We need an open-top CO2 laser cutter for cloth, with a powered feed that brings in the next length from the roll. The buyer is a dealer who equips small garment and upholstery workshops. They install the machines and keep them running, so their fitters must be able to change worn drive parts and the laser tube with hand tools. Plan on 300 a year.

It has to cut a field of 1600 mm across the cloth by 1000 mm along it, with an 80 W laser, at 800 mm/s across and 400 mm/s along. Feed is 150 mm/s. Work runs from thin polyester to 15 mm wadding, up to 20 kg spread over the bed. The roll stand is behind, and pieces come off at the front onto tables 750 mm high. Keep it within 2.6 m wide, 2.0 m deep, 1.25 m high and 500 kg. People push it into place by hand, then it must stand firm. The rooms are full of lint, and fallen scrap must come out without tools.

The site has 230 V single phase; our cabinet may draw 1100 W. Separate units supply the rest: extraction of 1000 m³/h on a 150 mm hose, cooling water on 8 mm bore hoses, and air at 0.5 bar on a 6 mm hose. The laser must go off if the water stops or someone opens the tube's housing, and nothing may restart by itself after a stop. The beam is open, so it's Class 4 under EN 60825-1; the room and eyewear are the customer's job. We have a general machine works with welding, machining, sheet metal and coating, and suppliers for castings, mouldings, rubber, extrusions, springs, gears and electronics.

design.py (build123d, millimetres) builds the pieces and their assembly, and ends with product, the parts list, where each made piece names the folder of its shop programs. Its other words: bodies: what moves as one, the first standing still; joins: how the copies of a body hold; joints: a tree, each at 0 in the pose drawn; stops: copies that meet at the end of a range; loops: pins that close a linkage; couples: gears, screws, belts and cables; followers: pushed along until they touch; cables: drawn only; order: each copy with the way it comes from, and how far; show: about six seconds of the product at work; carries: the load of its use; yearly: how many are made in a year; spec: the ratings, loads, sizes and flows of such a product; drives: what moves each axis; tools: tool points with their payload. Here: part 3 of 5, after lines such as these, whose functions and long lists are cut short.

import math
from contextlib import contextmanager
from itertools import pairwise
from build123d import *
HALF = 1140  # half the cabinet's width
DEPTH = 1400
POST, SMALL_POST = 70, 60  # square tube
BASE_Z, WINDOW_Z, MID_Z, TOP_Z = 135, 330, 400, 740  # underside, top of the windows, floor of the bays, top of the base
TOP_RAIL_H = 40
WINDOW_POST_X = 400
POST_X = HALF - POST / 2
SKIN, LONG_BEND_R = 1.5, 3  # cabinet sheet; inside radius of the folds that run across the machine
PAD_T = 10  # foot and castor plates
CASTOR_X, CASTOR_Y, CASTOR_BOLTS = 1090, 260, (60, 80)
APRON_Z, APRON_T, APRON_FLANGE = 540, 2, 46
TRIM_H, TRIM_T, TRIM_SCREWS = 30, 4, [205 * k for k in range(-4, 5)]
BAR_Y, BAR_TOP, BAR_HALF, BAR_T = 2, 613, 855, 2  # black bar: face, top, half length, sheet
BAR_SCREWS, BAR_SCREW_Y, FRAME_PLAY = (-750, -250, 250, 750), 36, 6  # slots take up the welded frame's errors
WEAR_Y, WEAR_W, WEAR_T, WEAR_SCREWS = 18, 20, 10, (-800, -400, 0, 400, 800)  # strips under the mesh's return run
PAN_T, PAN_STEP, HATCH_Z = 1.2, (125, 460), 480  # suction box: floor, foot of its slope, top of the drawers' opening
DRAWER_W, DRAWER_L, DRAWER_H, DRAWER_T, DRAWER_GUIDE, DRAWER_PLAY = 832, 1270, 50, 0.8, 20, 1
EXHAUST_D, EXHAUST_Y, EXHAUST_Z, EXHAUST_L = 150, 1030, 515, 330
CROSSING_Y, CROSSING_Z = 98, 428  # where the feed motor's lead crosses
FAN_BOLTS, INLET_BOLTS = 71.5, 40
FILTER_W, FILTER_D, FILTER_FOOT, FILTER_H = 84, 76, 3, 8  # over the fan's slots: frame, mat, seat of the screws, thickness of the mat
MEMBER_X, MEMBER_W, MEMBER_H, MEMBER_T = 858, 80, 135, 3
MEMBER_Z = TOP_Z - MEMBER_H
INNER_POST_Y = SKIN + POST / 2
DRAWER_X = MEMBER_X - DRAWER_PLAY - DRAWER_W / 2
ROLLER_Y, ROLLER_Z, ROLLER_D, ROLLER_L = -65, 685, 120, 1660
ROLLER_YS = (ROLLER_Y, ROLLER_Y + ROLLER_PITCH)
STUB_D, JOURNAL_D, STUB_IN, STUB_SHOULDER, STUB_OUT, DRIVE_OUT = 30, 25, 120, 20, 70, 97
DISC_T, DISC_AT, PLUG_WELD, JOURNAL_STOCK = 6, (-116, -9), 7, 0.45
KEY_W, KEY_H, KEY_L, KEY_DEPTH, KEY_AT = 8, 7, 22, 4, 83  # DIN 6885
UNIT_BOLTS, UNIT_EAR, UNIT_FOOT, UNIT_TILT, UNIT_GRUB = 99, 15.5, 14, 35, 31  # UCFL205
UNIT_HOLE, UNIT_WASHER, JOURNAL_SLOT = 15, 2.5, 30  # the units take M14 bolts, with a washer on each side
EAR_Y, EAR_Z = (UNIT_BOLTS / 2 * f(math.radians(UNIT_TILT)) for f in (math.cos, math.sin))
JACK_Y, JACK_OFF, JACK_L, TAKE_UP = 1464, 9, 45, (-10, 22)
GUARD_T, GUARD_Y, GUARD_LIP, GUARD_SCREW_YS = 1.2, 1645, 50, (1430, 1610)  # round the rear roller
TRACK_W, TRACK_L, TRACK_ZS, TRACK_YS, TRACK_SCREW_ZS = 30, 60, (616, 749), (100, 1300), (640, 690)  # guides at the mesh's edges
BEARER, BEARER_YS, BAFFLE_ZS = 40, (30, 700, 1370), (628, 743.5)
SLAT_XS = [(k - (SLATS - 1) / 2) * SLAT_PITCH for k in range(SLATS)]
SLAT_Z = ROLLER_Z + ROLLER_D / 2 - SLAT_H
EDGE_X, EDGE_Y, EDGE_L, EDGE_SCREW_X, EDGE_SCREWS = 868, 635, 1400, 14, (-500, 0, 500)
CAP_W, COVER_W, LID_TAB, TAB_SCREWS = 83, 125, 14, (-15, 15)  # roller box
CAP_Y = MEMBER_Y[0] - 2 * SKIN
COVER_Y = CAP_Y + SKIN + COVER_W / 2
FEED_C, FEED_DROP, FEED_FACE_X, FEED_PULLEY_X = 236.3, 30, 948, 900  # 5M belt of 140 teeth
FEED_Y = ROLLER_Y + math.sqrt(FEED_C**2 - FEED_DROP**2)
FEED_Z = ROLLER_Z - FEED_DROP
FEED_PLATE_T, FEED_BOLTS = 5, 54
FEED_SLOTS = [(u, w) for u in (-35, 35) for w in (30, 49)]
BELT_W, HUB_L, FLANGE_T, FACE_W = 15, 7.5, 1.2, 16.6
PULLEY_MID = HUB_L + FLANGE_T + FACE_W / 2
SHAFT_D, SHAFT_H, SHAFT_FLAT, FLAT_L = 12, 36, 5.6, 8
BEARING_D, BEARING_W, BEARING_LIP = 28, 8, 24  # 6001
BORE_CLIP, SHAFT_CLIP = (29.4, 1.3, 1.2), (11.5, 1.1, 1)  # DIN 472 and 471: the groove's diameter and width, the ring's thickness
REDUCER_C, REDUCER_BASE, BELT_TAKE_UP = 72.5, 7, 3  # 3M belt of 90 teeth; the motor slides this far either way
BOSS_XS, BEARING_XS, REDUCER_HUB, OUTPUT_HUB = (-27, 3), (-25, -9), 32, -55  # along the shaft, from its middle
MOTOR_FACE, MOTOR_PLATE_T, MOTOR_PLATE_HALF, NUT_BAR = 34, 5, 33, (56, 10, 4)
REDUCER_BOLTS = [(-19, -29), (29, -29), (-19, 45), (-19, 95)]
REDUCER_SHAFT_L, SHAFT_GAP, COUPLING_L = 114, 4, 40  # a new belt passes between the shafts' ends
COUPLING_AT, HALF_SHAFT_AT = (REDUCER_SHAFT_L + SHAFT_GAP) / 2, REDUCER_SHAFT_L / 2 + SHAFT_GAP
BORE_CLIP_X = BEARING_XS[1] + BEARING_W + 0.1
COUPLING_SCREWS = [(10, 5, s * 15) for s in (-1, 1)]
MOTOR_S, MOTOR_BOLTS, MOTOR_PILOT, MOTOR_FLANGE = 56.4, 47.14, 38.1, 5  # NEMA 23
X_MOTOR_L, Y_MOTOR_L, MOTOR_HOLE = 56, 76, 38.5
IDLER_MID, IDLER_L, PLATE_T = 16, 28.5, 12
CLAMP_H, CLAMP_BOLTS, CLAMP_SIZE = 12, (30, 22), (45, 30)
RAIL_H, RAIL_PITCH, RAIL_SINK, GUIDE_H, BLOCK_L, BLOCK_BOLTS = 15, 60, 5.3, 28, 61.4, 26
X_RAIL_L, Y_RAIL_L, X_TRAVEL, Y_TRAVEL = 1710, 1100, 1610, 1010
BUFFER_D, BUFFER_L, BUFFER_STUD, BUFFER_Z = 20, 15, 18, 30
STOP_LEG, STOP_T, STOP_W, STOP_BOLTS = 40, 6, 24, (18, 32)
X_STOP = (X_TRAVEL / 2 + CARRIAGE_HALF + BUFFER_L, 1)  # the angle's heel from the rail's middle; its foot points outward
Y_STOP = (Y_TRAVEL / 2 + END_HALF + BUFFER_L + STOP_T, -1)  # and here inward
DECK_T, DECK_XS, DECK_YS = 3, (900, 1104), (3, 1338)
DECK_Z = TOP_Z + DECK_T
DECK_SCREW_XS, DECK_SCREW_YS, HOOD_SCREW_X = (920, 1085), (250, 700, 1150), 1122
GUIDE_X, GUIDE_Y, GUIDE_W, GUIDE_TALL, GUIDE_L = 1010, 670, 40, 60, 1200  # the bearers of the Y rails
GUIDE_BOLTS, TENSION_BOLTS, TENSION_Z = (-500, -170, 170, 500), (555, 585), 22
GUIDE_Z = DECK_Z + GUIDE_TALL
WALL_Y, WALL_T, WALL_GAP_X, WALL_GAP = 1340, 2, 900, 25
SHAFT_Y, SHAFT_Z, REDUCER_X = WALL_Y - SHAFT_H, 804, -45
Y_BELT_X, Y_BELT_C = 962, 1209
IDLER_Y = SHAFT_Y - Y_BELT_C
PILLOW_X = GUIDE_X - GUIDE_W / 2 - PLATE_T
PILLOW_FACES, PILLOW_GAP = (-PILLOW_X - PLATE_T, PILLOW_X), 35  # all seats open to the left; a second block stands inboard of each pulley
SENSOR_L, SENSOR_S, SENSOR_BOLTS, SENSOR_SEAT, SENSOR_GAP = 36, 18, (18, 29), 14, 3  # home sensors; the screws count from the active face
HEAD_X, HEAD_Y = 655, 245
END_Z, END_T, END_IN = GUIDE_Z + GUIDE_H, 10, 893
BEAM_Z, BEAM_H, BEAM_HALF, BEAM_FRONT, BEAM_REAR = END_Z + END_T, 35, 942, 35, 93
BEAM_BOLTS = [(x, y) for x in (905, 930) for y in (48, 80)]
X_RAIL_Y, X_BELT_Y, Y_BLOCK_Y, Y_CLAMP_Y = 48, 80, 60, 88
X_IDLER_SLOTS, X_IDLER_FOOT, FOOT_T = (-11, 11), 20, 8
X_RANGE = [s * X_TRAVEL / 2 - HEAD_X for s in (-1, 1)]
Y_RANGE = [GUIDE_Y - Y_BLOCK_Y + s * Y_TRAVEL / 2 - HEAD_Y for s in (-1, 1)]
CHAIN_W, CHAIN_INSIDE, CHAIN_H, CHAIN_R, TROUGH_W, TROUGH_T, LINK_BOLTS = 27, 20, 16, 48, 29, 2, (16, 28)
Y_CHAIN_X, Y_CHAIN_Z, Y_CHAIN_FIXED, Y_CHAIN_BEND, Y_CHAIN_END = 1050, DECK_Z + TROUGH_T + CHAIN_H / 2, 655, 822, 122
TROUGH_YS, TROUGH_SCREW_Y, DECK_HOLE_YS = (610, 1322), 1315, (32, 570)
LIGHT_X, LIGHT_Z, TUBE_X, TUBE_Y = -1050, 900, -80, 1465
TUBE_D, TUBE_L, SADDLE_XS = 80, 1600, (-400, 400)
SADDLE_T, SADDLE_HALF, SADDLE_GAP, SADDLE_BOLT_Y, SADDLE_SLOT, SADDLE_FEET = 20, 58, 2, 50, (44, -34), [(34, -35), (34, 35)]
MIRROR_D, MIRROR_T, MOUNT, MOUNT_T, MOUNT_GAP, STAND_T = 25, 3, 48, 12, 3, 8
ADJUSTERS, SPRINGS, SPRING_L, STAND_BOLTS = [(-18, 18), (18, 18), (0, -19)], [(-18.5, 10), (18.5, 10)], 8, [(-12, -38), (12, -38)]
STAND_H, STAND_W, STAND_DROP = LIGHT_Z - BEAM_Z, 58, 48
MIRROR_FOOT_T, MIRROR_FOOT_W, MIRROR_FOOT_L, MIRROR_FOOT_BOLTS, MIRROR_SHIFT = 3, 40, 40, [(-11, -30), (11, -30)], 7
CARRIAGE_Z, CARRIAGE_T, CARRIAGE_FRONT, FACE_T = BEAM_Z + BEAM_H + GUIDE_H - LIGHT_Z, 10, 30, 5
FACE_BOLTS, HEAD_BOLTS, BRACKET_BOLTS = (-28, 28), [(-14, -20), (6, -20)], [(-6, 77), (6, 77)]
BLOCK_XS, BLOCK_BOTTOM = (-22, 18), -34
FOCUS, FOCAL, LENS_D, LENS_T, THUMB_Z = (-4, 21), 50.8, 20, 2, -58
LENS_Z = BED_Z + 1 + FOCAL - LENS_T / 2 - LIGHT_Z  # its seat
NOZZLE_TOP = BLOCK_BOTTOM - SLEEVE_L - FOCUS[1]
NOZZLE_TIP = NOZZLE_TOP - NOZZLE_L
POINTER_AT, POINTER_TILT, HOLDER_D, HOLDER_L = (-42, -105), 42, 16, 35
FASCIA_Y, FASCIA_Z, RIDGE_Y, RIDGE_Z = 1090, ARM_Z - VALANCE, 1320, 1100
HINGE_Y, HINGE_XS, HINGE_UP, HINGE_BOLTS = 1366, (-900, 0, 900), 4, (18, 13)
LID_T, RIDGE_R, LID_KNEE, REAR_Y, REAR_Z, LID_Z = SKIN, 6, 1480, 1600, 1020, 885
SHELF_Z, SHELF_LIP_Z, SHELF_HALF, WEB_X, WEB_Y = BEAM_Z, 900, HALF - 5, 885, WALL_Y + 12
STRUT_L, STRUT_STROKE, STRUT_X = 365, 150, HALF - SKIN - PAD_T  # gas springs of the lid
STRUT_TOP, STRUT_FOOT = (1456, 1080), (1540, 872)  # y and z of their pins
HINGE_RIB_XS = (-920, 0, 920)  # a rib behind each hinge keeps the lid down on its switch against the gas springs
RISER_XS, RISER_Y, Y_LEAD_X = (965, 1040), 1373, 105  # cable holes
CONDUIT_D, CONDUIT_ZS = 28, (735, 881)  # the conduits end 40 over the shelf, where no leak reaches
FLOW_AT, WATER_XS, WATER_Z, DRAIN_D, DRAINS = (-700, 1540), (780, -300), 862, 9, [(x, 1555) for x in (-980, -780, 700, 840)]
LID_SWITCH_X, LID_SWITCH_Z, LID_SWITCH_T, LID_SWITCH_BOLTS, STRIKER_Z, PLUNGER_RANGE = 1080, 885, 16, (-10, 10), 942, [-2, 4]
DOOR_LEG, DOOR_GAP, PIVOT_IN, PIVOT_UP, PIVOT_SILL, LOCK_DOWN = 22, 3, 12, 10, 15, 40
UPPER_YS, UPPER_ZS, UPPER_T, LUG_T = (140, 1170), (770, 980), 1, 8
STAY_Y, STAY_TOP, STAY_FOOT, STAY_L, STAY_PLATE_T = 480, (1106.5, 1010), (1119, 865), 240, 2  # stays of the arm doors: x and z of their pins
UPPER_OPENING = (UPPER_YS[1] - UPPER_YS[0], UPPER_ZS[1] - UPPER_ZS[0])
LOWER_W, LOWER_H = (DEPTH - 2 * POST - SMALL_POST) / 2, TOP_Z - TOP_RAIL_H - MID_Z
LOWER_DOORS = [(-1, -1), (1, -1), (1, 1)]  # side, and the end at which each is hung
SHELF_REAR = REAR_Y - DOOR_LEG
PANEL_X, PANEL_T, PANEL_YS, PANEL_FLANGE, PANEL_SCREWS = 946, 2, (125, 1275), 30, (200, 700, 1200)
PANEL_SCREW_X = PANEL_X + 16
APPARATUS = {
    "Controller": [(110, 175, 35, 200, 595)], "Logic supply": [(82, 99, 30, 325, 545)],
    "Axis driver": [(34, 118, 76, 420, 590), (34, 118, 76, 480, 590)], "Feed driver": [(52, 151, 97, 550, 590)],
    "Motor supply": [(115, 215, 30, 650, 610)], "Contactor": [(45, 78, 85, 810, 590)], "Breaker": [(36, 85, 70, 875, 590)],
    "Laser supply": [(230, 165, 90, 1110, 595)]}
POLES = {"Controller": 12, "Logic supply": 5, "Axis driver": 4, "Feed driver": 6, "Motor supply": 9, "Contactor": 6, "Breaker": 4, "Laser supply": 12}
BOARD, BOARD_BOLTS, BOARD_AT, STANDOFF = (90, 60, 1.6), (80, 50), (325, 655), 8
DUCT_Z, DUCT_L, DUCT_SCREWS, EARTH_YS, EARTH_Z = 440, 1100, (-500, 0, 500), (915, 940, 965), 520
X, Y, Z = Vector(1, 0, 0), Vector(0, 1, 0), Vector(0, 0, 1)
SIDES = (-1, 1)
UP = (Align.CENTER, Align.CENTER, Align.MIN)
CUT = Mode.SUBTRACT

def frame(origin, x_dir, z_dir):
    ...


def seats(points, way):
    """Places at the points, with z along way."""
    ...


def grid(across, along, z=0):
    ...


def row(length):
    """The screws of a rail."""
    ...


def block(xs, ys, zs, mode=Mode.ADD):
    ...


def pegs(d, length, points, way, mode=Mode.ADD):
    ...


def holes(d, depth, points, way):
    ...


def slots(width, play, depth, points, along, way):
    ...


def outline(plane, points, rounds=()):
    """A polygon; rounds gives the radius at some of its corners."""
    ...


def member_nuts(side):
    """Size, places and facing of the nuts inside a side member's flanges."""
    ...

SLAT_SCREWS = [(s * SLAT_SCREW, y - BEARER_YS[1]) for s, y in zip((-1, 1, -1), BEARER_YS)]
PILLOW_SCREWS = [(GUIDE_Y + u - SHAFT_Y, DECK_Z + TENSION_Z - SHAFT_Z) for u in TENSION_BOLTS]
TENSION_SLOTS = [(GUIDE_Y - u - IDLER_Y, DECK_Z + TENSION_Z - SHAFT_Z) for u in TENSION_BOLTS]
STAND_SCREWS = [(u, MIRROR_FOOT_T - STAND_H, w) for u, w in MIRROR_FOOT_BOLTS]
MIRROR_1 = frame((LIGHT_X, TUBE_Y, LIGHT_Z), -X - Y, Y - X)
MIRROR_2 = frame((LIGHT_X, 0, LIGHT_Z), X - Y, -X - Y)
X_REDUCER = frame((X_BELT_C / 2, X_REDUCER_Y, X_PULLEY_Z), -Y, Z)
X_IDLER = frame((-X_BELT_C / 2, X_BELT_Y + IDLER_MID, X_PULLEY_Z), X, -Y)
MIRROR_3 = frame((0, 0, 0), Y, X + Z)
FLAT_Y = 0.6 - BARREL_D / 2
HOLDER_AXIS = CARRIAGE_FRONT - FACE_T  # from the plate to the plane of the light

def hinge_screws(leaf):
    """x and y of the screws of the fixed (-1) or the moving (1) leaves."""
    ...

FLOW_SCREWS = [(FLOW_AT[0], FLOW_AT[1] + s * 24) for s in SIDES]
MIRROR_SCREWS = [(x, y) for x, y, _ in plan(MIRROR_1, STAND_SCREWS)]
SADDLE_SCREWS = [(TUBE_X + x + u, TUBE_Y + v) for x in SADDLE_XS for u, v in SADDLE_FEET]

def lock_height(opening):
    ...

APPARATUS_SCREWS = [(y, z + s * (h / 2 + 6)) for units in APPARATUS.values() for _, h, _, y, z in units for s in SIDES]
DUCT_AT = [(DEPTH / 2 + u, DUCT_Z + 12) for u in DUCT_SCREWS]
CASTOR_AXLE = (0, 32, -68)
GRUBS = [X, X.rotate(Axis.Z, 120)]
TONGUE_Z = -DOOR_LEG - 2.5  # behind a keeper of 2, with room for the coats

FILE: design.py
def make_filter_frame():
    with BuildPart() as base:
        Box(FILTER_W, FILTER_W, FILTER_FOOT, align=UP)
        pegs(FILTER_D + 4, FILTER_H - FILTER_FOOT, [(0, 0, FILTER_FOOT)], Z)
        holes(FILTER_D, FILTER_H, [(0, 0, 0)], Z)
        holes(4.5, FILTER_FOOT, grid(FAN_BOLTS, FAN_BOLTS), Z)
    return base.part


def make_filter_cover():
    """Pulls off by hand to free the mat; without its catches."""
    with BuildPart() as cover:
        pegs(FILTER_W, FILTER_H + 2 - FILTER_FOOT, [(0, 0, FILTER_FOOT)], Z)
        holes(FILTER_D + 4.2, FILTER_H - FILTER_FOOT, [(0, 0, FILTER_FOOT)], Z)
        for k in range(-4, 5):
            slots(5, 69 - 2 * k * k, 2, [(0, 8 * k, FILTER_H)], X, Z)
    return cover.part


def make_apparatus(name, ribs=0):
    (w, h, d, _, _), poles = APPARATUS[name][0], POLES[name]
    with BuildPart() as case:
        Box(w, h, d, align=UP)
        block((-w / 2, w / 2), (-h / 2 - 12, h / 2 + 12), (0, 2))
        block((-w / 2, w / 2), (-h / 2, 16 - h / 2), (d - 10, d), CUT)
        pegs(5, 2, [((k + 0.5) * w / poles - w / 2, 8 - h / 2, d - 10) for k in range(poles)], Z)
        for k in range(ribs):
            x = (k + 1) * w / (ribs + 1) - w / 2
            block((x - 1.5, x + 1.5), (28 - h / 2, h / 2 - 12), (d - 3, d), CUT)
        holes(4.5, 2, [(0, s * (h / 2 + 6), 0) for s in SIDES], Z)
    return case.part


def make_duct():
    with BuildPart() as duct:
        extrude(outline(Plane.YZ, [(24, 0), (-20, 0), (-20, 70), (4, 70), (4, 68), (-18, 68), (-18, 2), (24, 2)]), DUCT_L / 2, both=True)
        holes(4.5, 2, [(y - DEPTH / 2, z - DUCT_Z, 0) for y, z in DUCT_AT], Z)
    return duct.part


# ---------------------------------------------------------------- places, in the order of assembly
PLACES, BODIES, JOINS, JOINTS, LOOPS, COUPLES, STOPS, ORDER = {}, {"frame": []}, [], [], [], [], [], []
BENCH = [ORDER]
HAND = {-1: "Left", 1: "Right"}
GANTRY, HEAD = Pos(0, HEAD_Y, 0), Pos(HEAD_X, HEAD_Y, LIGHT_Z)
HERE = Location()


def spot(place, point=(0, 0, 0)):
    return (place * Pos(point)).position


def aim(place, way=Z):
    return spot(place, way) - spot(place)


def xyz(vector):
    return [round(c, 4) + 0 for c in vector]


def inset(end, depth):
    """y at this depth inside the front (-1) or the rear (1) of the base."""
    return DEPTH / 2 + end * (DEPTH / 2 - depth)


def stand(name, place, body="frame"):
    PLACES.setdefault(name, []).append(place)
    copy = f"{name}-{len(PLACES[name])}"
    BODIES.setdefault(body, []).append(copy)
    return copy


def step(copies, way, travel=60):
    """way is where they come from, several moves, or how they are made up in place."""
    if isinstance(way, str):
        how = {"in_place": way}
    else:
        how = {"path": [xyz(move) for move in way]} if isinstance(way, list) else {"from": xyz(way), "travel": travel}
    BENCH[-1].append({"put": copies, **how})


def fit(name, place, way=Z, travel=60, body="frame", **joins):
    copy = stand(name, place, body)
    step([copy], way, travel)
    JOINS.extend([copy, other, kind] for kind, others in joins.items() for other in others)
    return copy


def fit_unit(parts, way, travel=60):
    """The parts of one bought unit, each as name, place and body."""
    copies = [stand(*part) for part in parts]
    step(copies, way, travel)
    return copies


def fasten(name, place, points, way, body="frame", travel=None, then=()):
    """Screws, nuts or washers at these points of a place; they come from way, after the moves of then."""
    copies = [stand(name, place * seat, body) for seat in seats(points, way)]
    travel = travel or (int(name.split("x")[-1]) + 2 if "x" in name.split()[-1] else 14)
    step(copies, [aim(place, way) * travel, *then] if then else aim(place, way), travel)
    return copies


@contextmanager
def aside(name, way, travel=200):
    """What is fitted within is built on the bench, and comes in as one."""
    BENCH.append([])
    yield
    ORDER.append({"group": name, "steps": BENCH.pop()})
    step(["@" + name], way, travel)


def joint(name, kind, on, at, axis, **more):
    """The body that moves has the joint's name."""
    JOINTS.append({"name": name, "type": kind, "on": on, "moves": name, "at": xyz(at), "axis": xyz(axis), **more})


def press_in(name, host, place, points, way, body="frame", kind="press"):
    """Nuts, studs or standoffs that are set in a sheet or a tube's wall."""
    JOINS.extend([copy, host, kind] for copy in fasten(name, place, points, way, body))


def set_studs(name, host, places, sheet, body="frame"):
    """Each place lies on the face that its stud stands out of."""
    for place in places:
        fit(name, place * Pos(0, 0, -sheet), aim(place, -Z), 14, body, press=[host])


def fit_earth(place, body="frame"):
    """One wire to a lug, and one lug to a stud; the stud and the sheet round it are masked from paint."""
    fit("Earth lug", place, aim(place), 10, body)
    fasten("Lock washer", place, [(0, 0, 1)], Z, body, 10)
    fasten("Nut M4", place, [(0, 0, 1.5)], Z, body, 10)


def grommet(point, way, sheet):
    fit("Grommet", seats([point], way)[0], way, 12, snap=[sheet])


def pulley(name, place, body, seat, way=Z):
    """With its set screw, whose tip lies at the radius seat."""
    copy = fit(name, place, aim(place, way), 40, body)
    fasten("Set screw M4x5", place, [(seat + 5, 0, HUB_L / 2)], X, body)
    return copy


def bearing(place, way, spindle, fixed, turning, pressed_into=None):
    outer, inner = fit_unit([("Bearing outer ring", place, fixed), ("Bearing inner ring", place, turning)], way, 70)
    JOINS.append([inner, spindle, "press"])  # on the h6 shaft a transition fit with retaining compound
    if pressed_into:
        JOINS.append([outer, pressed_into, "press"])

def weld_base():
    """MIG; the sheets are stitched. The whole is coated before anything else is fitted."""
    rails, posts = {}, {}
    low, high = BASE_Z + POST / 2, MID_Z - POST / 2

    def long_rail(e, z, way, weld):
        rails[e, z] = fit("Long rail", frame((0, inset(e, POST / 2), z), Y, X), way, 100, weld=weld)

    def side_rail(name, s, z, weld, nuts=None):
        """nuts: height and facing of the weld nuts for the doors' pivots; a rail without them has its holes below."""
        place = frame((s * POST_X, DEPTH / 2, z), X * (s if nuts else -s), -Y * s)
        if not nuts:
            return fit(name, place, X * s, 100, weld=weld)
        with aside(f"{HAND[s]} {name}".lower(), X * s, 100):
            rail = fit(name, place, weld=weld)
            for e in (e for side, e in LOWER_DOORS if side == s):
                fit("Weld nut", frame((s * (HALF - PIVOT_IN), inset(e, POST + PIVOT_SILL), nuts[0]), Y, nuts[1]), Y * e, 30, weld=[rail])
        return rail

    def corner_post(s, e, weld):
        place = frame((s * POST_X, inset(e, POST / 2), (TOP_Z + BASE_Z) / 2), -X * e, Z)
        posts[s, e] = fit("Corner post", place, X * s, 100, weld=weld)
        fit("Foot plate", Pos(s * POST_X, inset(e, POST / 2), BASE_Z - PAD_T), -Z, weld=[posts[s, e]])

    long_rail(-1, low, Z, [])
    sills, tops = {}, {}
    for s in SIDES:
        corner_post(s, -1, [rails[-1, low]])
        sills[s, low] = side_rail("Side rail", s, low, [posts[s, -1]])
        corner_post(s, 1, [sills[s, low]])
    long_rail(1, low, Y, [posts[s, 1] for s in SIDES])
    window_z = (BASE_Z + POST + WINDOW_Z) / 2
    for e in SIDES:
        studs = [fit("Window post", frame((s * WINDOW_POST_X, inset(e, SMALL_POST / 2), window_z), X * e, Z), weld=[rails[e, low]]) for s in SIDES]
        long_rail(e, high, Y * e, studs + [posts[s, e] for s in SIDES])
    inner, trays, members, cheeks, mullions = {}, {}, {}, {}, {}
    for s in SIDES:
        ends = [posts[s, e] for e in SIDES]
        stud = fit("Window post", frame((s * (HALF - SMALL_POST / 2), DEPTH / 2, window_z), -Y * s, Z), weld=[sills[s, low]])
        sills[s, high] = side_rail("Side rail", s, high, ends + [stud], (MID_Z - 2, -Z))
        mullions[s] = mullion = fit("Mullion", frame((s * (HALF - SMALL_POST / 2), DEPTH / 2, MID_Z + LOWER_H / 2), -Y * s, Z), weld=[sills[s, high]])
        for e in SIDES:
            fit("Castor plate", Pos(s * CASTOR_X, inset(e, CASTOR_Y), BASE_Z - PAD_T), -Z, weld=[sills[s, low]])
            place = frame((s * (MEMBER_X + POST / 2), inset(e, INNER_POST_Y), (MEMBER_Z + MID_Z) / 2), X * s, Z)
            inner[s, e] = fit("Inner post", place, weld=[rails[e, high]])
        with aside(f"{HAND[s]} tray".lower(), Z, 350):
            trays[s] = fit(f"{HAND[s]} bay tray", Pos(s * MEMBER_X, DEPTH / 2, MID_Z), weld=[sills[s, high]])
            set_studs("Stud M4x10", trays[s], [place for (side, _), place in TRAY_STUDS.items() if side == s] + [FRAME_STUD] * (s > 0), SKIN)
        tops[s] = side_rail("Top rail", s, TOP_Z - TOP_RAIL_H / 2, ends + [mullion], (TOP_Z - TOP_RAIL_H + 3, Z))
        with aside(f"{HAND[s]} member".lower(), Z, 150):
            place = Pos(s * MEMBER_X, 0, MEMBER_Z)
            members[s] = fit(f"{HAND[s]} side member", place, weld=[inner[s, e] for e in SIDES] + [trays[s]])
            for d, points, way in member_nuts(s):
                nuts = fasten(f"Clinch nut M{d}", place, [(s * x, y, z) for x, y, z in points], way, then=[X * (s * 100)])
                JOINS.extend([nut, members[s], "press"] for nut in nuts)
        fit("Jack lug", frame((s * (MEMBER_X + MEMBER_T), JACK_Y, ROLLER_Z - EAR_Z), X * s, Y), X * s, 100, weld=[members[s]])
        fit("Bulkhead", frame((s * (MEMBER_X + MEMBER_T), inset(1, SKIN / 2), MEMBER_Z + MEMBER_T), X * s, -Y * s), X * s, 100, weld=[members[s]])
        for e in SIDES:
            place = frame((s * MEMBER_X, inset(e, SKIN / 2), MID_Z), X * s, -Y * s)
            cheeks[s, e] = fit("Service cheek" if s == e == 1 else "Cheek", place, Y * e, 260, weld=[inner[s, e], members[s]])
        if s < 0:
            panel = fit("Exhaust panel", frame((-HALF + 9, EXHAUST_Y, MID_Z + LOWER_H / 2), -Y, -X), -X, weld=[mullion, posts[s, 1], tops[s], sills[s, high]])
            fit("Exhaust spigot", frame((-MEMBER_X - SKIN, EXHAUST_Y, EXHAUST_Z), Y, -X), -X, 300, weld=[panel, trays[s]])
    for (s, _), place in LOWER_PIVOTS.items():
        fit("Lock keeper", place * frame((0, LOWER_W - PIVOT_SILL, PIVOT_IN - DOOR_LEG), -Z, Y), X * s, weld=[mullions[s]])
    floor = fit("Suction pan", Pos(0, 0, MID_Z), Z, 350, weld=trays.values())
    for s in SIDES:  # each is gauged from its own tray
        x = DRAWER_X - DRAWER_PLAY - (DRAWER_W + DRAWER_GUIDE) / 2
        fit("Drawer guide", frame((s * x, DEPTH - DRAWER_L / 2, MID_Z + PAN_T + DRAWER_GUIDE / 2), X, Y), weld=[floor])
    with aside("front apron", -Y, 60):
        apron = fit("Apron", Pos(0, 0, MID_Z), weld=[piece[s, -1] for s in SIDES for piece in (cheeks, inner)])
        press_in("Clinch nut M4", apron, HERE, [(x, APRON_T, APRON_Z - TRIM_H / 2) for x in TRIM_SCREWS], Y)
        press_in("Clinch nut M4", apron, HERE, [(x, BAR_SCREW_Y, APRON_Z - APRON_T) for x in BAR_SCREWS], -Z)
    fit("Rear apron", frame((0, DEPTH, HATCH_Z), -X, Z), Y, weld=[cheeks[s, 1] for s in SIDES])
    bearers = []
    for y, (x, _) in zip(BEARER_YS, SLAT_SCREWS):
        way = -math.copysign(1, x)
        bearers.append(fit("Bed bearer", frame((0, y, SLAT_Z - BEARER / 2), Y * way, X * way), weld=members.values()))
    for e, y, bearer in zip(SIDES, BEARER_YS[::2], bearers[::2]):
        fit("Bed baffle", frame((0, y + e * BEARER / 2, BAFFLE_ZS[0]), -X * e, Z), Y * e, weld=[bearer, *members.values()])
    with aside("rear wall", Z, 60):
        wall = fit("Rear wall", Pos(0, WALL_Y, TOP_Z), weld=[*members.values()] + [posts[s, 1] for s in SIDES])
        press_in("Clinch nut M5", wall, Y_REDUCER, [(u, v, -SHAFT_H - WALL_T) for u, v in REDUCER_BOLTS], -Z)
        press_in("Clinch nut M4", wall, HERE, [(x, y, RIDGE_Z - SKIN - WALL_T) for x, y in hinge_screws(-1)], -Z)
        set_studs("Stud M4x10", wall, [WALL_STUD], WALL_T)
    webs = [fit("Shelf web", Pos(s * WEB_X, WEB_Y, TOP_Z), weld=[members[s]]) for s in SIDES]
    with aside("shelf", [Y * 3, Z * 30, Y * 260]):
        shelf = fit("Tube shelf", Pos(0, TUBE_Y, SHELF_Z), weld=webs + [wall])
        for d, points in ((5, SADDLE_SCREWS), (4, FLOW_SCREWS + MIRROR_SCREWS)):
            press_in(f"Clinch nut M{d}", shelf, HERE, [(x, y, SHELF_Z - WALL_T) for x, y in points], -Z)
        set_studs("Stud M4x25", shelf, [LID_SWITCH * Pos(u, 0, 0) for u in LID_SWITCH_BOLTS], WALL_T)
    for x in RISER_XS:  # welded all round
        fit("Conduit", Pos(x, RISER_Y, CONDUIT_ZS[0]), Z, 120, weld=[wall, shelf])
    for s in SIDES:
        press_in("Rivet nut", tops[s], HERE, [(s * x, y, TOP_Z) for x in (DECK_SCREW_XS[1], HOOD_SCREW_X) for y in DECK_SCREW_YS], Z, kind="crimp")


def fit_wear_strip(end, then):
    place = frame((0, inset(end, WEAR_Y), BAR_TOP), Y, X)
    fit("Wear strip", place, Y * end)
    fasten("Button screw M4x10", place, [(0, -APRON_T, x) for x in WEAR_SCREWS], -Y, then=then)


def fit_drawers():
    """They lie on the floor of the suction box, and pull out at the rear."""
    for s in SIDES:
        name, place = f"{HAND[s]} drawer".lower(), Pos(s * DRAWER_X, DEPTH, MID_Z)
        with aside(name, Y, DRAWER_L + 20):
            drawer = fit("Scrap drawer", place * frame((0, 0, PAN_T), X, -Z), body=name)
            front = fit("Drawer front", place, Y, body=name, weld=[drawer])
        joint(name, "slide", "frame", spot(place, (0, -DRAWER_L / 2, PAN_T)), Y, range=[0, DRAWER_L], comes_out=True, lifts_off=True)
        STOPS.append({"joint": name, "at": 0, "between": [front, "Rear apron-1"]})


def fit_base():
    for s in SIDES:
        for e in SIDES:
            foot = Pos(s * POST_X, inset(e, POST / 2), 0)
            with aside(f"foot {s} {e}", -Z, 40):
                fit("Foot", foot)
                fasten("Nut M16", foot, [(0, 0, BASE_Z - PAD_T - 14.8)], Z, travel=45)
            castor = frame((s * CASTOR_X, inset(e, CASTOR_Y), BASE_Z - PAD_T), -X * e, Z)
            fit_unit([("Castor fork", castor), ("Castor wheel", castor * frame(CASTOR_AXLE, Y, X))], -Z, 20)
            fasten("Hexagon bolt M8x12", castor, grid(*CASTOR_BOLTS, -3), -Z)
        grommet((s * (MEMBER_X + SKIN / 2), CROSSING_Y, CROSSING_Z), X * s, f"{HAND[s]} bay tray-1")
        for y in TRACK_YS:
            fit("Mesh guide", frame((s * MEMBER_X, y, TRACK_ZS[0]), Y * s, Z), Z, 150)
        fasten("Button screw M5x16", HERE, [(s * (MEMBER_X + MEMBER_T), y, z) for y in TRACK_YS for z in TRACK_SCREW_ZS], X * s)
    for k, x in enumerate(RISER_XS):
        for e, z in zip(SIDES, CONDUIT_ZS):
            fit("Conduit bush", frame((x, RISER_Y, z), X, Z * e), Z * e, 14, press=[f"Conduit-{k + 1}"])
    grommet((Y_LEAD_X, WALL_Y + WALL_T / 2, SHAFT_Z + REDUCER_C), -Y, "Rear wall-1")
    fit("Apron strip", Pos(0, -TRIM_T / 2, APRON_Z - TRIM_H / 2), -Y)
    fasten("Button screw M4x8", HERE, [(x, -TRIM_T, APRON_Z - TRIM_H / 2) for x in TRIM_SCREWS], -Y)
    with aside("black bar", -Y):
        fit("Black bar", Pos(0, 0, APRON_Z))
        fit_wear_strip(-1, [Y * 100])
    fasten("Button screw M4x8", HERE, [(x, BAR_SCREW_Y, APRON_Z + BAR_T) for x in BAR_SCREWS], Z, then=[Y * 100, Z * 300])
    fit_wear_strip(1, [-Z * 150, Y * 400])
    for x in SLAT_XS:
        fit("Bed slat", Pos(x, BEARER_YS[1], SLAT_Z), [Z * 15, -Y * 1500])
    fasten("Tapping screw", HERE, [(x + u, BEARER_YS[1] + v, SLAT_Z + 1) for x in SLAT_XS for u, v in SLAT_SCREWS], Z)


def fit_conveyor():
    for e, y, body in zip(SIDES, ROLLER_YS, ("feed", "rear roller")):
        centre = frame((0, y, ROLLER_Z), Y, X)
        with aside(body, Y * e):
            tube = fit("Roller tube", centre, body=body)
            for s in SIDES:
                end = frame((s * ROLLER_L / 2, y, ROLLER_Z), Y * s, X * s)
                with aside(f"{body} end {s}", X * s, 130):
                    stub = fit("Drive stub" if s == e == -1 else "Roller stub", end, body=body)
                    discs = [fit("Roller disc", end * Pos(0, 0, z), X * s, 220, body, weld=[stub]) for z in DISC_AT]
                JOINS.extend([disc, tube, "weld"] for disc in discs)
            fit("Roller sleeve", centre, X, ROLLER_L + 100, body, overmould=[tube])  # vulcanised on, true to the ground journals
        joint(body, "hinge", "frame", spot(centre), X)  # endless
        for s in SIDES:
            unit = frame((s * (MEMBER_X + MEMBER_T), y, ROLLER_Z), (0, EAR_Y, EAR_Z), X * s)
            fit_unit([("Unit housing", unit), ("Unit insert", unit, body)], X * s, 90)
            for name, z in (("Washer M14", MEMBER_T), ("Nut M14", MEMBER_T + UNIT_WASHER)):  # held beside the roller while the bolt is turned in
                fasten(name, unit, [(u * UNIT_BOLTS / 2, 0, -z) for u in SIDES], -Z, travel=2, then=[Y * (e * 160)])
            for name, z in (("Washer M14", UNIT_FOOT), ("Hexagon bolt M14x40", UNIT_FOOT + UNIT_WASHER)):
                fasten(name, unit, [(u * UNIT_BOLTS / 2, 0, z) for u in SIDES], Z)
            for way in GRUBS:
                fasten("Set screw M6x5", unit, [way * (JOURNAL_D / 2 + 4.99) + Z * UNIT_GRUB], way, body)
    fit("Mesh belt", frame((0, ROLLER_Y, ROLLER_Z), Y, X), "threaded")
    jacks = [(s * (MEMBER_X + MEMBER_T + JACK_OFF), 0, ROLLER_Z - EAR_Z) for s in SIDES]
    fasten("Thin nut M6", Pos(0, JACK_Y - 4, 0), jacks, -Y)
    for s, jack in zip(SIDES, jacks):
        fasten(f"Hexagon bolt M6x{JACK_L}", Pos(0, ROLLER_YS[1] - EAR_Y - UNIT_EAR - JACK_L, 0), [jack], -Y, travel=25, then=[X * (s * 50), Y * 400])
    fit("Nip guard", Pos(0, DEPTH, MEMBER_Z), Y, 260)
    fasten("Button screw M4x8", HERE, [(s * (MEMBER_X + MEMBER_W / 2), y, MEMBER_Z - GUARD_T) for s in SIDES for y in GUARD_SCREW_YS], -Z)
    fit("Key", frame((-ROLLER_L / 2 - KEY_AT, ROLLER_Y, ROLLER_Z + JOURNAL_D / 2 - KEY_DEPTH), X, Z), Z, 10, "feed")
    large = pulley("Roller pulley", frame((-FEED_PULLEY_X, ROLLER_Y, ROLLER_Z), -Y, -X), "feed", JOURNAL_D / 2 - 0.01)
    with aside("feed drive", -X, 270):
        fit("Feed bracket", FEED)
        fit_unit([("Feed motor", FEED), ("Feed motor output", FEED, "feed motor")], -X)
        fasten("Cap screw M6x16", FEED, grid(FEED_BOLTS, FEED_BOLTS, FEED_PLATE_T), Z)
        small = fit("Feed pulley", frame((-FEED_PULLEY_X, FEED_Y, FEED_Z), -Y, -X), X, 40, "feed motor")
        fasten("Set screw M4x5", HERE, [(-FEED_PULLEY_X - HUB_L / 2, FEED_Y - 13, FEED_Z)], -Y, "feed motor")
    belt = fit("Feed belt", frame((-FEED_PULLEY_X - PULLEY_MID, ROLLER_Y, ROLLER_Z), (0, FEED_Y - ROLLER_Y, -FEED_DROP), X), "threaded")  # a closed belt, slipped on while the bracket is slack
    fasten("Cap screw M6x12", FEED, [(u, MEMBER_Z - FEED_Z - FEED_PLATE_T, w) for u, w in FEED_SLOTS], -Y)
    joint("feed motor", "hinge", "frame", spot(FEED), X)
    COUPLES.append({"follows": "feed motor", "drive": "feed", "between": [small, large], "belt": belt})
    COUPLES.append({"follows": "rear roller", "drive": "feed", "between": ["Roller sleeve-2", "Roller sleeve-1"], "belt": "Mesh belt-1"})
    for s in SIDES:
        cap = Pos(s * (MEMBER_X + CAP_W / 2), CAP_Y, MEMBER_Z - SKIN)
        cover = frame((s * (MEMBER_X + CAP_W), COVER_Y, MEMBER_Z - SKIN), Y * s, Z)
        for name, place in (("Box cap", cap), ("Box cover", cover)):
            fit(name, place, aim(place, -Y))
            fasten("Button screw M4x8", place, [(u, LID_TAB, 0) for u in TAB_SCREWS], -Z)
        strip = frame((s * EDGE_X, EDGE_Y, TOP_Z), X * s, Z)
        fit("Edge strip", strip)
        fasten("Button screw M5x8", strip, [(EDGE_SCREW_X, y, SKIN) for y in EDGE_SCREWS], Z)


def on_panel(y, z, out=0):
    return frame((PANEL_X + out, y, z), Y, X)


def union(name, point, way, sheet, then=()):
    place = seats([point], way)[0]
    fit(name, place, way, 40)
    fasten("Union nut", place, [(0, 0, -sheet)], -Z, travel=30, then=then)


def fit_electrics():
    through_bay = [-Y * 150, Z * 500]
    fit("Fan", FAN * frame((0, 0, -SKIN), X, -Z), through_bay)  # blows inward, over its struts
    fit_unit([("Filter frame", FAN), ("Filter mat", FAN), ("Filter cover", FAN)], aim(FAN))
    fasten("Button screw M4x35", FAN, grid(FAN_BOLTS, FAN_BOLTS, FILTER_FOOT), Z)
    fasten("Nut M4", FAN, grid(FAN_BOLTS, FAN_BOLTS, -SKIN - 25), -Z, then=through_bay)
    fit("Mains inlet", INLET, Y)
    fasten("Button screw M4x10", INLET, [(s * INLET_BOLTS / 2, 0, 3) for s in SIDES], Z)
    fasten("Nut M4", INLET, [(s * INLET_BOLTS / 2, 0, -SKIN) for s in SIDES], -Z, then=through_bay)
    union("Air union", spot(AIR), Y, SKIN, through_bay)
    for place in [*TRAY_STUDS.values(), FRAME_STUD]:
        fit_earth(place)
    with aside("electrical panel", Z, 360):
        panel = fit("Electrical panel", Pos(PANEL_X, DEPTH / 2, TOP_Z))
        press_in("Standoff", panel, on_panel(*BOARD_AT, -PANEL_T), grid(*BOARD_BOLTS), Z)
        press_in("Clinch nut M4", panel, HERE, [(PANEL_X - PANEL_T, y, z) for y, z in APPARATUS_SCREWS + DUCT_AT], -X)
        for z, way in ((MID_Z + SKIN + PANEL_T, Z), (TOP_Z - PANEL_T, -Z)):
            press_in("Clinch nut M4", panel, HERE, [(PANEL_SCREW_X, y, z) for y in PANEL_SCREWS], way)
        set_studs("Stud M4x10", panel, PANEL_STUDS, PANEL_T)
        board = on_panel(*BOARD_AT, STANDOFF - PANEL_T)
        fit("Interlock board", board, X)
        fasten("Button screw M3x6", board, grid(*BOARD_BOLTS, BOARD[2]), Z)
        for name, units in APPARATUS.items():
            for *_, y, z in units:
                fit(name, on_panel(y, z), X)
        fit("Cable duct", on_panel(DEPTH / 2, DUCT_Z), X)
        fasten("Button screw M4x6", HERE, [(PANEL_X + 2, y, z) for y, z in APPARATUS_SCREWS + DUCT_AT], X)
        for place in PANEL_STUDS:
            fit_earth(place)
    fasten("Button screw M4x6", HERE, [(PANEL_SCREW_X, y, MID_Z) for y in PANEL_SCREWS], -Z)


def fit_rail(axis, place, length, carriage, on):
    """A profile rail with its block and its screws; the block rides with the body of the axis."""
    _, runner = fit_unit([(f"{axis} rail", place, on), (f"{axis} rail block", carriage, axis)], Z)
    for covered in (False, True):
        points = [(u, 0, RAIL_H - RAIL_SINK) for u in row(length) if ((spot(place, (u, 0, 0)) - spot(carriage)).length < RAIL_PITCH) == covered]
        fasten("Cap screw M4x16", place, points, Z, on)
    BENCH[-1][-1]["aside"] = {runner: xyz(aim(place, X) * -2 * RAIL_PITCH)}


def fit_stops(axis, rail, heel, foot, on, travel, plate):
    """The plate on the block meets a buffer square on, 14 mm or more before the block reaches the rail's end."""
    for s, at in zip(SIDES, travel):
        place = rail * frame((s * heel, 0, 0), X * (s * foot), -Y * (s * foot))
        fit("End stop", place, body=on)
        fasten("Cap screw M5x16", place, [(u, STOP_T, 0) for u in STOP_BOLTS], Y, on)
        buffer, = fasten("Buffer", place, [(STOP_T * (foot < 0), BUFFER_Z, 0)], -X * foot, on, BUFFER_STUD + 2)
        STOPS.append({"joint": axis, "at": at, "between": [plate, buffer]})


def fit_sensor(place, body):
    fit("Home sensor", place, aim(place), body=body)
    fasten("Cap screw M3x20", place, [(u, 0, SENSOR_SEAT) for u in SENSOR_BOLTS], Z, body)


def fit_chain_end(place, body, screw="Button screw M3x8", sheet=None):
    """On a sheet of this thickness the screws take nuts."""
    fit("Chain end", place, body=body)
    fasten(screw, place, [(u, 0, 2 - CHAIN_H / 2) for u in LINK_BOLTS], Z, body)
    if sheet:
        fasten("Nut M3", place, [(u, 0, -CHAIN_H / 2 - sheet) for u in LINK_BOLTS], -Z, body)


def fit_idler(name, place, on):
    _, wheel = fit_unit([("Idler hub", place, on), ("Idler wheel", place, name)], aim(place))
    fasten("Cap screw M6x40", place, [(0, 0, IDLER_L)], Z, on)
    return wheel


def fit_reducer(axis, place, on, motor_length):
    """20 to 60 teeth; the shaft lies along the place's x."""
    spindle, rotor, way = f"{axis} shaft", f"{axis} motor", aim(place, X)
    fit("Reducer body", place, body=on)
    along = place * frame((0, 0, 0), Z, X)
    with aside(f"{axis} spindle", way, 100):  # slides into the boss as one
        bar = fit("Reducer shaft", along * Pos(0, 0, -REDUCER_SHAFT_L / 2), body=spindle)
        for s, x, ring in zip(SIDES, BEARING_XS, (BEARING_W, -SHAFT_CLIP[2])):
            fit("Shaft circlip", along * Pos(0, 0, x + ring), way * s, 70, spindle, snap=[bar])
            bearing(along * Pos(0, 0, x), way * s, bar, on, spindle)
    fit("Bore circlip", along * Pos(0, 0, BORE_CLIP_X), way, 70, on, snap=[f"Reducer body-{len(PLACES['Reducer body'])}"])
    large = pulley("Large pulley", place * frame((REDUCER_HUB, 0, 0), Z, -X), spindle, SHAFT_FLAT, -Z)
    face = place * frame((MOTOR_FACE, REDUCER_C, 0), Z, -X)
    with aside(f"{axis} motor with pulley", way, 60):
        fit_unit([(f"{axis} motor", face, on), (f"{axis} motor rotor", face, rotor)], way)
        small = pulley("Motor pulley", place * frame((REDUCER_HUB, REDUCER_C, 0), Z, -X), rotor, 3.5)
    for s in SIDES:
        fit("Nut bar", face * frame((s * MOTOR_BOLTS / 2, 0, MOTOR_PLATE_T + NUT_BAR[2] / 2), Y, Z), -way, body=on)
    fasten("Cap screw M4x14", face, grid(MOTOR_BOLTS, MOTOR_BOLTS, -MOTOR_FLANGE), -Z, on)
    belt = fit("Reducer belt", place * frame((REDUCER_HUB - PULLEY_MID, 0, 0), Y, X), "threaded", body=on)  # closed: slipped over the pulleys with the motor slid in
    joint(spindle, "hinge", on, spot(place), -way)
    joint(rotor, "hinge", on, spot(face), -way)
    COUPLES.append({"follows": rotor, "drive": spindle, "between": [small, large], "belt": belt})


def fit_pillow(name, x, way, bar):
    seat = frame((x, SHAFT_Y, SHAFT_Z), Y, X)
    with aside(name, way, 80):
        bearing(seat, -X, bar, "frame", "Y shaft", fit("Pillow block", seat))


def fit_y_axis():
    joint("Y", "slide", "frame", (0, HEAD_Y + Y_BLOCK_Y, GUIDE_Z + RAIL_H), Y, range=Y_RANGE)
    idlers, wheels = {}, {}
    for s in SIDES:
        with aside(f"{HAND[s]} guide".lower(), Z):
            plate = fit(f"{HAND[s]} deck", Pos(s * GUIDE_X, 0, TOP_Z))
            for y in GUIDE_BOLTS:
                fit("Shim pack", frame((s * GUIDE_X, GUIDE_Y + y, DECK_Z), -X * s, Z))
            fit("Rail bearer", frame((s * GUIDE_X, GUIDE_Y, DECK_Z), X * s, -Y * s))
            fasten("Cap screw M6x16", HERE, [(s * GUIDE_X, GUIDE_Y + y, TOP_Z) for y in GUIDE_BOLTS], -Z)
            rail, carriage = (frame((s * GUIDE_X, y, GUIDE_Z), Y, Z) for y in (GUIDE_Y, HEAD_Y + Y_BLOCK_Y))
            fit_rail("Y", rail, Y_RAIL_L, carriage, "frame")
            fit_stops("Y", rail, *Y_STOP, "frame", Y_RANGE, f"{HAND[s]} end plate-1")
            fit("Tension plate", frame((s * (PILLOW_X + PLATE_T / 2), IDLER_Y, SHAFT_Z), Y, X), X * -s)
            for name, x in (("Thick washer M5", PILLOW_X), ("Cap screw M5x20", PILLOW_X - 2)):
                fasten(name, HERE, [(s * x, IDLER_Y + u, SHAFT_Z + v) for u, v in TENSION_SLOTS], X * -s)
            idler = frame((s * PILLOW_X, IDLER_Y, SHAFT_Z), Y, X * -s)
            idlers[s] = fit_idler(f"{HAND[s]} idler".lower(), idler, "frame")
            joint(f"{HAND[s]} idler".lower(), "hinge", "frame", spot(idler, (0, 0, IDLER_MID)), -X)
            if s > 0:
                for y in DECK_HOLE_YS:
                    grommet((Y_CHAIN_X, y, TOP_Z + DECK_T / 2), Z, plate)
                fit("Chain trough", Pos(Y_CHAIN_X, TROUGH_YS[0], DECK_Z))
                fasten("Button screw M3x6", HERE, [(Y_CHAIN_X, TROUGH_SCREW_Y, DECK_Z + TROUGH_T)], Z)
                fit_chain_end(Y_FIXED, "frame")
        for x, length in zip(DECK_SCREW_XS, (8, 16)):
            fasten(f"Button screw M5x{length}", HERE, [(s * x, y, DECK_Z) for y in DECK_SCREW_YS], Z)
    fasten("Button screw M4x8", HERE, [(PANEL_SCREW_X, y, DECK_Z) for y in PANEL_SCREWS], Z)
    with aside("cross shaft", Z, 400):
        fit_reducer("Y", Y_REDUCER, "frame", Y_MOTOR_L)
        for s in SIDES:
            sleeve = Y_REDUCER * frame((s * COUPLING_AT, 0, 0), Z, X * s)
            coupling = fit("Coupling", sleeve, X * s, body="Y shaft", clamp=["Reducer shaft-1"])
            bar = fit(f"{HAND[s]} half shaft", sleeve * Pos(0, 0, SHAFT_GAP / 2), X * s, body="Y shaft", clamp=[coupling])
            fasten("Cap screw M4x14", sleeve, COUPLING_SCREWS, Y, "Y shaft")
            fit_pillow(f"{HAND[s]} inner pillow".lower(), PILLOW_FACES[s > 0] - s * (PILLOW_GAP + PLATE_T), X * s, bar)
            wheels[s] = pulley("Axis pulley", frame((s * (Y_BELT_X - PULLEY_MID), SHAFT_Y, SHAFT_Z), -Y, X * s), "Y shaft", SHAFT_FLAT)
            fit_pillow(f"{HAND[s]} pillow".lower(), PILLOW_FACES[s > 0], X * s, bar)
    fasten("Cap screw M5x12", Y_REDUCER, [(u, v, REDUCER_BASE - SHAFT_H) for u, v in REDUCER_BOLTS], Z)
    for s in SIDES:
        for u, v in PILLOW_SCREWS:
            fit("Pillow spacer", frame((s * PILLOW_X, SHAFT_Y + u, SHAFT_Z + v), Y, X * -s), Z, 80)
        fasten("Cap screw M5x65", HERE, [(s * (PILLOW_X - PILLOW_GAP - PLATE_T), SHAFT_Y + u, SHAFT_Z + v) for u, v in PILLOW_SCREWS], X * -s)
    fit_sensor(Y_SENSOR, "frame")
    return idlers, wheels


def fit_mirror(place, body):
    way, back = aim(place), MOUNT_T - 1
    fit("Mirror plate", place, way, body=body)
    fit("Mirror", place, way, 20, body)
    fit("Mirror ring", place * Pos(0, 0, MIRROR_T), way, 20, body)
    fasten("Thin nut M4", place, [(u, v, back) for u, v in ADJUSTERS], Z, body)
    fasten("Adjuster", place, [(u, v, 22 - MOUNT_GAP) for u, v in ADJUSTERS], Z, body, 24)
    fasten("Mirror spring", place, [(u, v, back) for u, v in SPRINGS], Z, body)
    fasten("Cap screw M3x30", place, [(u, v, back + SPRING_L) for u, v in SPRINGS], Z, body)


def fit_stand(place, body):
    fit("Mirror foot", place, body=body)
    fasten("Cap screw M4x10", place, STAND_SCREWS, Y, body)
    fit("Mirror stand", place, body=body)
    fasten("Cap screw M4x10", place, [(u, v, -MOUNT_GAP - STAND_T - MIRROR_FOOT_T) for u, v in STAND_BOLTS], -Z, body)
    fit_mirror(place, body)


def fit_head():
    fit("Head plate", HEAD * Pos(0, CARRIAGE_FRONT, 0), body="X")
    head = fit("Head block", HEAD, -Y, body="X")
    fit("Pointer holder", HOLDER, -Y, body="X")
    fasten("Countersunk screw M4x12", HEAD, [(u, CARRIAGE_FRONT, v) for u, v in HEAD_BOLTS + [POINTER_AT]], Y, "X")
    fit("Pointer", POINTER, aim(HOLDER, -X), 30, "X")
    fasten("Set screw M4x5", HOLDER, [(0, 0, HOLDER_AXIS + 9.5)], Z, "X")
    fit("Focus sleeve", HEAD * Pos(0, 0, BLOCK_BOTTOM), -Z, body="X", press=[head])
    with aside("nozzle", -Z, 50):
        fit("Nozzle", HEAD * Pos(0, 0, NOZZLE_TIP), body="focus")
        fit("Lens", HEAD * Pos(0, 0, LENS_Z), body="focus")
        fit("O-ring", HEAD * Pos(0, 0, LENS_Z + LENS_T + 0.6), body="focus")
        fit("Lens barrel", HEAD * Pos(0, 0, NOZZLE_TOP), body="focus")
        fit("Air elbow", ELBOW, X, 10, "focus")
    fasten("Thumb screw", HEAD, [(0, FLAT_Y - 10, THUMB_Z)], -Y, "X")
    joint("focus", "slide", "X", spot(HEAD, (0, 0, THUMB_Z)), Z, range=list(FOCUS), holds_by=["Thumb screw-1", "Lens barrel-1"])
    STOPS.append({"joint": "focus", "at": FOCUS[0], "between": ["Lens barrel-1", "Thumb screw-1"]})
    STOPS.append({"joint": "focus", "at": FOCUS[1], "between": ["Nozzle-1", "Focus sleeve-1"]})


def fit_belt(name, run, grip, on, body):
    """grip lies on the underside of the plate that the belt pulls, with its x along the belt."""
    fit("Clamp pad", grip * Pos(0, 0, -CLAMP_H), aim(grip, X), 80, body)
    clamp = fit("Clamp plate", grip * Pos(0, 0, -CLAMP_H), aim(grip, X), 80, body)
    belt = fit(name, run, "threaded", body=on)
    fasten("Countersunk screw M3x30", grip, grid(*CLAMP_BOLTS, END_T), Z, body)
    return clamp, belt

def fit_gantry(idlers, wheels):
    joint("X", "slide", "Y", (HEAD_X, HEAD_Y + X_RAIL_Y, BEAM_Z + BEAM_H + RAIL_H), X, range=X_RANGE)
    with aside("gantry", Z):
        fit("Gantry beam", GANTRY * Pos(0, 0, BEAM_Z), body="Y")
        for s in SIDES:
            fit(f"{HAND[s]} end plate", GANTRY * Pos(s * GUIDE_X, 0, END_Z), -Z, body="Y")
        fasten("Cap screw M5x16", GANTRY, [(s * x, y, END_Z) for s in SIDES for x, y in BEAM_BOLTS], -Z, "Y")
        rail, carriage = (GANTRY * Pos(x, X_RAIL_Y, BEAM_Z + BEAM_H) for x in (0, HEAD_X))
        fit_rail("X", rail, X_RAIL_L, carriage, "Y")
        fit_stops("X", rail, *X_STOP, "Y", X_RANGE, "Carriage-1")
        fit_sensor(X_SENSOR, "Y")
        fit_chain_end(X_FIXED, "Y", sheet=2.5)
        fit_stand(GANTRY * MIRROR_2, "Y")
        fit("Carriage", HEAD * Pos(0, 0, CARRIAGE_Z), body="X")
        fasten("Cap screw M4x14", carriage, grid(BLOCK_BOLTS, BLOCK_BOLTS, GUIDE_H + CARRIAGE_T), Z, "X")
        with aside("head", -Y):
            fit_head()
        fasten("Countersunk screw M4x12", HEAD, [(u, HOLDER_AXIS, CARRIAGE_Z + CARRIAGE_T / 2) for u in FACE_BOLTS], -Y, "X")
        fit_mirror(HEAD * MIRROR_3, "X")
    blocks = [(s * GUIDE_X + u, Y_BLOCK_Y + v, BEAM_Z) for s in SIDES for u, v, _ in grid(BLOCK_BOLTS, BLOCK_BOLTS)]
    fasten("Countersunk screw M4x14", GANTRY, blocks, Z, "Y")
    for s in SIDES:
        run, grip = frame((s * Y_BELT_X, SHAFT_Y, SHAFT_Z), -Y, -X), GANTRY * frame((s * Y_BELT_X, Y_CLAMP_Y, END_Z), Y, Z)
        clamp, belt = fit_belt("Y belt", run, grip, "frame", "Y")
        COUPLES.append({"follows": f"{HAND[s]} idler".lower(), "drive": "Y shaft", "between": [idlers[s], wheels[s]], "belt": belt})
    COUPLES.append({"follows": "Y shaft", "drive": "Y", "ratio": BELT_RATIO, "between": [wheels[1], clamp], "belt": belt})
    drive, turn = GANTRY * X_REDUCER, GANTRY * X_IDLER
    with aside("X drive", Z):
        fit_reducer("X", drive, "Y", X_MOTOR_L)
        wheel = pulley("Axis pulley", drive * frame((OUTPUT_HUB, 0, 0), Z, X), "X shaft", SHAFT_FLAT, -Z)
    fasten("Cap screw M5x16", drive, [(u, v, REDUCER_BASE - SHAFT_H) for u, v in REDUCER_BOLTS], Z, "Y")
    with aside("X idler", Z):
        fit("Idler block", turn, body="Y")
        idler = fit_idler("X idler", turn, "Y")
    fasten("Cap screw M5x16", turn, [(u, FOOT_T - SHAFT_H, -X_IDLER_FOOT) for u in X_IDLER_SLOTS], Y, "Y")
    joint("X idler", "hinge", "Y", spot(turn, (0, 0, IDLER_MID)), Y)
    clamp, belt = fit_belt("X belt", turn * Pos(0, 0, IDLER_MID), HEAD * Pos(0, X_BELT_Y, CARRIAGE_Z), "Y", "X")
    COUPLES.append({"follows": "X shaft", "drive": "X", "ratio": BELT_RATIO, "between": [wheel, clamp], "belt": belt})
    COUPLES.append({"follows": "X idler", "drive": "X shaft", "between": [idler, wheel], "belt": belt})
    top = HEAD * Pos(0, 0, CARRIAGE_Z + CARRIAGE_T)
    fit("Chain bracket", top, body="X")
    fasten("Cap screw M4x10", top, [(u, v, 2) for u, v in BRACKET_BOLTS], Z, "X")
    fit_chain_end(X_LINK, "X", sheet=2)
    fit_chain_end(Y_LINK, "Y")
    for axis, on, way, bend, travel in (("X", "Y", X, X_BEND, X_RANGE), ("Y", "frame", Y, Y_BEND, Y_RANGE)):
        fit("Chain loop", bend, body=f"{axis} chain")
        joint(f"{axis} chain", "slide", on, spot(bend, (0, 0, -CHAIN_R)), way, range=[u / 2 for u in travel], lifts_off=True)
        COUPLES.append({"follows": f"{axis} chain", "drive": axis, "ratio": 0.5, "cable": True})


def fit_laser():
    saddles = [Pos(TUBE_X + x, TUBE_Y, LIGHT_Z) for x in SADDLE_XS]
    for k, saddle in enumerate(saddles):
        with aside(f"saddle {k + 1}", Z):
            fit("Tube saddle", saddle)
            fit("Saddle foot", saddle, X)
            fasten("Cap screw M5x12", saddle, [(SADDLE_T / 2 + 2, s * SADDLE_SLOT[0], SADDLE_SLOT[1]) for s in SIDES], X)
        fasten("Button screw M5x8", saddle, [(u, v, 2 - STAND_H) for u, v in SADDLE_FEET], Z)
    with aside("laser tube", Z):
        tube, *ends = fit_unit([("Laser tube", TUBE)] + [("Tube end", TUBE * frame((0, 0, s * (TUBE_L / 2 - 20)), X, Z * s)) for s in SIDES], Z)
        JOINS.extend([end, tube, "glue"] for end in ends)  # by the tube's maker
        pads = [fit("Tube pad", TUBE * Pos(0, 0, x - SADDLE_T / 2), "wound", glue=[tube]) for x in SADDLE_XS]
    for saddle, pad in zip(saddles, pads):
        fit("Saddle cap", saddle, clamp=[pad])
        fasten("Cap screw M5x40", saddle, [(0, s * SADDLE_BOLT_Y, 28) for s in SIDES], Z)
    fit("Anode cap", TUBE * frame((0, TUBE_D / 2, TUBE_L / 2 - 120), X, Y), Z, 30, glue=[tube])
    fit_earth(WALL_STUD)
    fit_stand(MIRROR_1, "frame")
    fit("Flow switch", Pos(*FLOW_AT, SHELF_Z))
    fasten("Button screw M4x8", HERE, [(x, y, SHELF_Z + 3) for x, y in FLOW_SCREWS], Z)
    for x in WATER_XS:
        union("Hose union", (x, SHELF_REAR, WATER_Z), Y, WALL_T)
    fit_unit([("Lid switch", LID_SWITCH), ("Switch plunger", LID_SWITCH, "plunger")], -Y)
    fasten("Nut M4", LID_SWITCH, [(u, 0, LID_SWITCH_T) for u in LID_SWITCH_BOLTS], Z)
    joint("plunger", "slide", "frame", spot(LID_SWITCH, (0, 30, LID_SWITCH_T / 2)), Z, range=PLUNGER_RANGE)  # the shut lid holds it 4 mm in, with 2 to spare


def fit_lock(name, place, sheet, then=()):
    """A quarter turn swings the tongue, along the place's y, clear of its keeper."""
    lock = f"{name} lock"
    pair = fit_unit([("Lock body", place, name), ("Lock plug", place, lock)], aim(place), 40)
    fasten("Lock nut", place, [(0, 0, -sheet)], -Z, name, 80, then)
    fit("Lock tongue", place, [aim(place, -Z) * 60, *then], body=lock)
    fasten("Washer M4", place, [(0, 0, TONGUE_Z - 3)], -Z, lock, 55, then)
    fasten("Button screw M4x8", place, [(0, 0, TONGUE_Z - 3.8)], -Z, lock, 55, then)
    joint(lock, "hinge", name, spot(place), aim(place), range=[0, 90], holds_by=pair)


def fit_door(name, piece, place, along, across, t, swing, inward, then, rib=None):
    """inward and then: the way by which a hand brings the small parts."""
    with aside(name, aim(place), 60):
        leaf = fit(piece, place, body=name)
        if rib:
            fit("Door rib", rib, aim(place, -Z), body=name, weld=[leaf])
        set_studs("Stud M4x10", leaf, [door_stud(place, t)], t, name)
        fit_earth(door_stud(place, t), name)
    for u in SIDES:
        fasten("Pivot screw", place, [(u * along / 2, 0, 0)], X * -u, travel=16, then=[aim(place) * -72, *inward, *then])
    joint(name, "hinge", "frame", spot(place), aim(place, X), range=[0, swing], after={f"{name} lock": 90}, holds_by="hand")
    fit_lock(name, place * Pos(0, lock_height(across), PIVOT_IN), t, then)


def door_stud(place, t):
    return place * frame((0, t - PIVOT_UP, 0), X if aim(place, X).dot(Y + Z) < 0 else -X, Y)


def fit_lower_doors():
    for name, place in zip(LOWER_NAMES, LOWER_PIVOTS.values()):
        fit_door(name, "Lower door", place, LOWER_H, LOWER_W, SKIN, LOWER_SWING, [], [Z * 500])


def fit_arm_door(s):
    """A friction stay holds it wherever it is let go, and ends its swing level."""
    name, slider, sleeve = (f"{HAND[s]} {word}".lower() for word in ("arm door", "stay", "stay sleeve"))
    top, foot = (Vector(s * x, STAY_Y, z) for x, z in (STAY_TOP, STAY_FOOT))
    way, shut, by_hand = (top - foot).normalized(), (top - foot).length, [X * (s * -180), -Z * 60, X * (s * -200), Z * 400]
    swing = swing_to(STAY_L, Vector(s * (HALF - PIVOT_IN), STAY_Y, UPPER_ZS[0] + PIVOT_SILL), top, foot)
    fit_door(name, "Upper door", UPPER_PIVOTS[s], *UPPER_OPENING, UPPER_T, swing, [Z * lock_height(UPPER_OPENING[1])], [X * (s * -500), -Y * 1300], frame(foot, X * s, Z))
    face = Y * (STAY_PLATE_T / 2)
    middle = face + Y * 5
    place = frame(foot + middle, way, Y)
    pair = fit_unit([("Stay slider", place, slider), ("Stay sleeve", place * Pos(shut - STAY_L, 0, 0), sleeve)], by_hand)
    for pin, body in ((foot, name), (top, "frame")):
        fit("Washer M5", frame(pin + face, X, Y), by_hand, body=body)
        for piece, seat in (("Strut screw", face + Y), ("Nut M5", -face)):  # the nut draws the screw's shoulder onto the washer
            fasten(piece, HERE, [pin + seat], seat.normalized(), body, 30, by_hand)
    joint(slider, "hinge", name, foot + middle, Y)
    joint(sleeve, "slide", slider, top + middle, way, range=[0, STAY_L - shut])
    LOOPS.append({"between": [sleeve, "frame"], "at": xyz(top + middle), "axis": xyz(Y)})
    next(hinge for hinge in JOINTS if hinge["name"] == name)["holds_by"] = pair


def swing_to(length, axis, *pins):
    """The angle through which a door or lid turns until the two pins are this far apart."""
    a, b = (pin - axis for pin in pins)
    return round(math.degrees(math.acos((a.dot(a) + b.dot(b) - length**2) / (2 * a.length * b.length))) - a.get_angle(b) - 0.05, 1)


def fit_struts():
    """Two gas springs of 100 N carry the lid's 12 kg, and end its swing."""
    top, foot = (Vector(0, *pin) for pin in (STRUT_TOP, STRUT_FOOT))
    way, shut = (foot - top).normalized(), (foot - top).length
    for s in SIDES:
        tube, rod, middle = f"{HAND[s]} strut".lower(), f"{HAND[s]} rod".lower(), X * (s * (STRUT_X - 4))
        place = frame(top + middle, way, X)
        pair = fit_unit([("Strut tube", place, tube), ("Strut rod", place * Pos(shut - STRUT_L, 0, 0), rod)], [X * (s * -30), -Z * 400])
        for pin, body in ((top, "lid"), (foot, "frame")):
            fasten("Strut screw", HERE, [pin + X * (s * STRUT_X)], X * -s, body, 30, [-Z * 400])
        joint(tube, "hinge", "lid", top + middle, X)
        joint(rod, "slide", tube, foot + middle, way, range=[0, STRUT_L - shut])
        LOOPS.append({"between": [rod, "frame"], "at": xyz(foot + middle), "axis": xyz(X)})
    joint("lid", "hinge", "frame", LID_AXIS, X, range=[0, swing_to(STRUT_L, LID_AXIS, top, foot)], after={"lid lock": 90}, holds_by=pair)
    JOINTS.insert(0, JOINTS.pop())


def panel_nut(place, sheet=SKIN):
    fasten("Panel nut", place, [(0, 0, -sheet)], -Z, travel=50)


def fit_lid():
    with aside("tube lid", Z, 250):
        lid = fit("Tube lid", Pos(0, HINGE_Y, RIDGE_Z), body="lid")
        set_studs("Stud M4x10", lid, [LID_STUD], LID_T, "lid")
        for s in SIDES:
            fit("Lid rib", Pos(s * (STRUT_X + LUG_T / 2), *STRUT_TOP), X * s, 20, "lid", weld=[lid])
        for x in HINGE_RIB_XS:
            fit("Lid rib", Pos(x, *STRUT_TOP), -Z, 20, "lid", weld=[lid])
        fit("Lid striker", Pos(LID_SWITCH_X, REAR_Y - LID_T, STRIKER_Z), -Y, body="lid", weld=[lid])
        fit_earth(LID_STUD, "lid")
        for x in HINGE_XS:
            pin = Pos(x, HINGE_Y, RIDGE_Z + HINGE_UP)
            fit_unit([("Fixed leaf", pin), ("Moving leaf", pin, "lid")], Z)
        fasten("Countersunk screw M4x10", HERE, [(x, y, RIDGE_Z + 3) for x, y in hinge_screws(1)], Z, "lid")
        fasten("Nut M4", HERE, [(x, y, RIDGE_Z - LID_T) for x, y in hinge_screws(1)], -Z, "lid")
        fit_lock("lid", frame((0, REAR_Y, LID_Z + LOCK_DOWN), X, Y), LID_T)
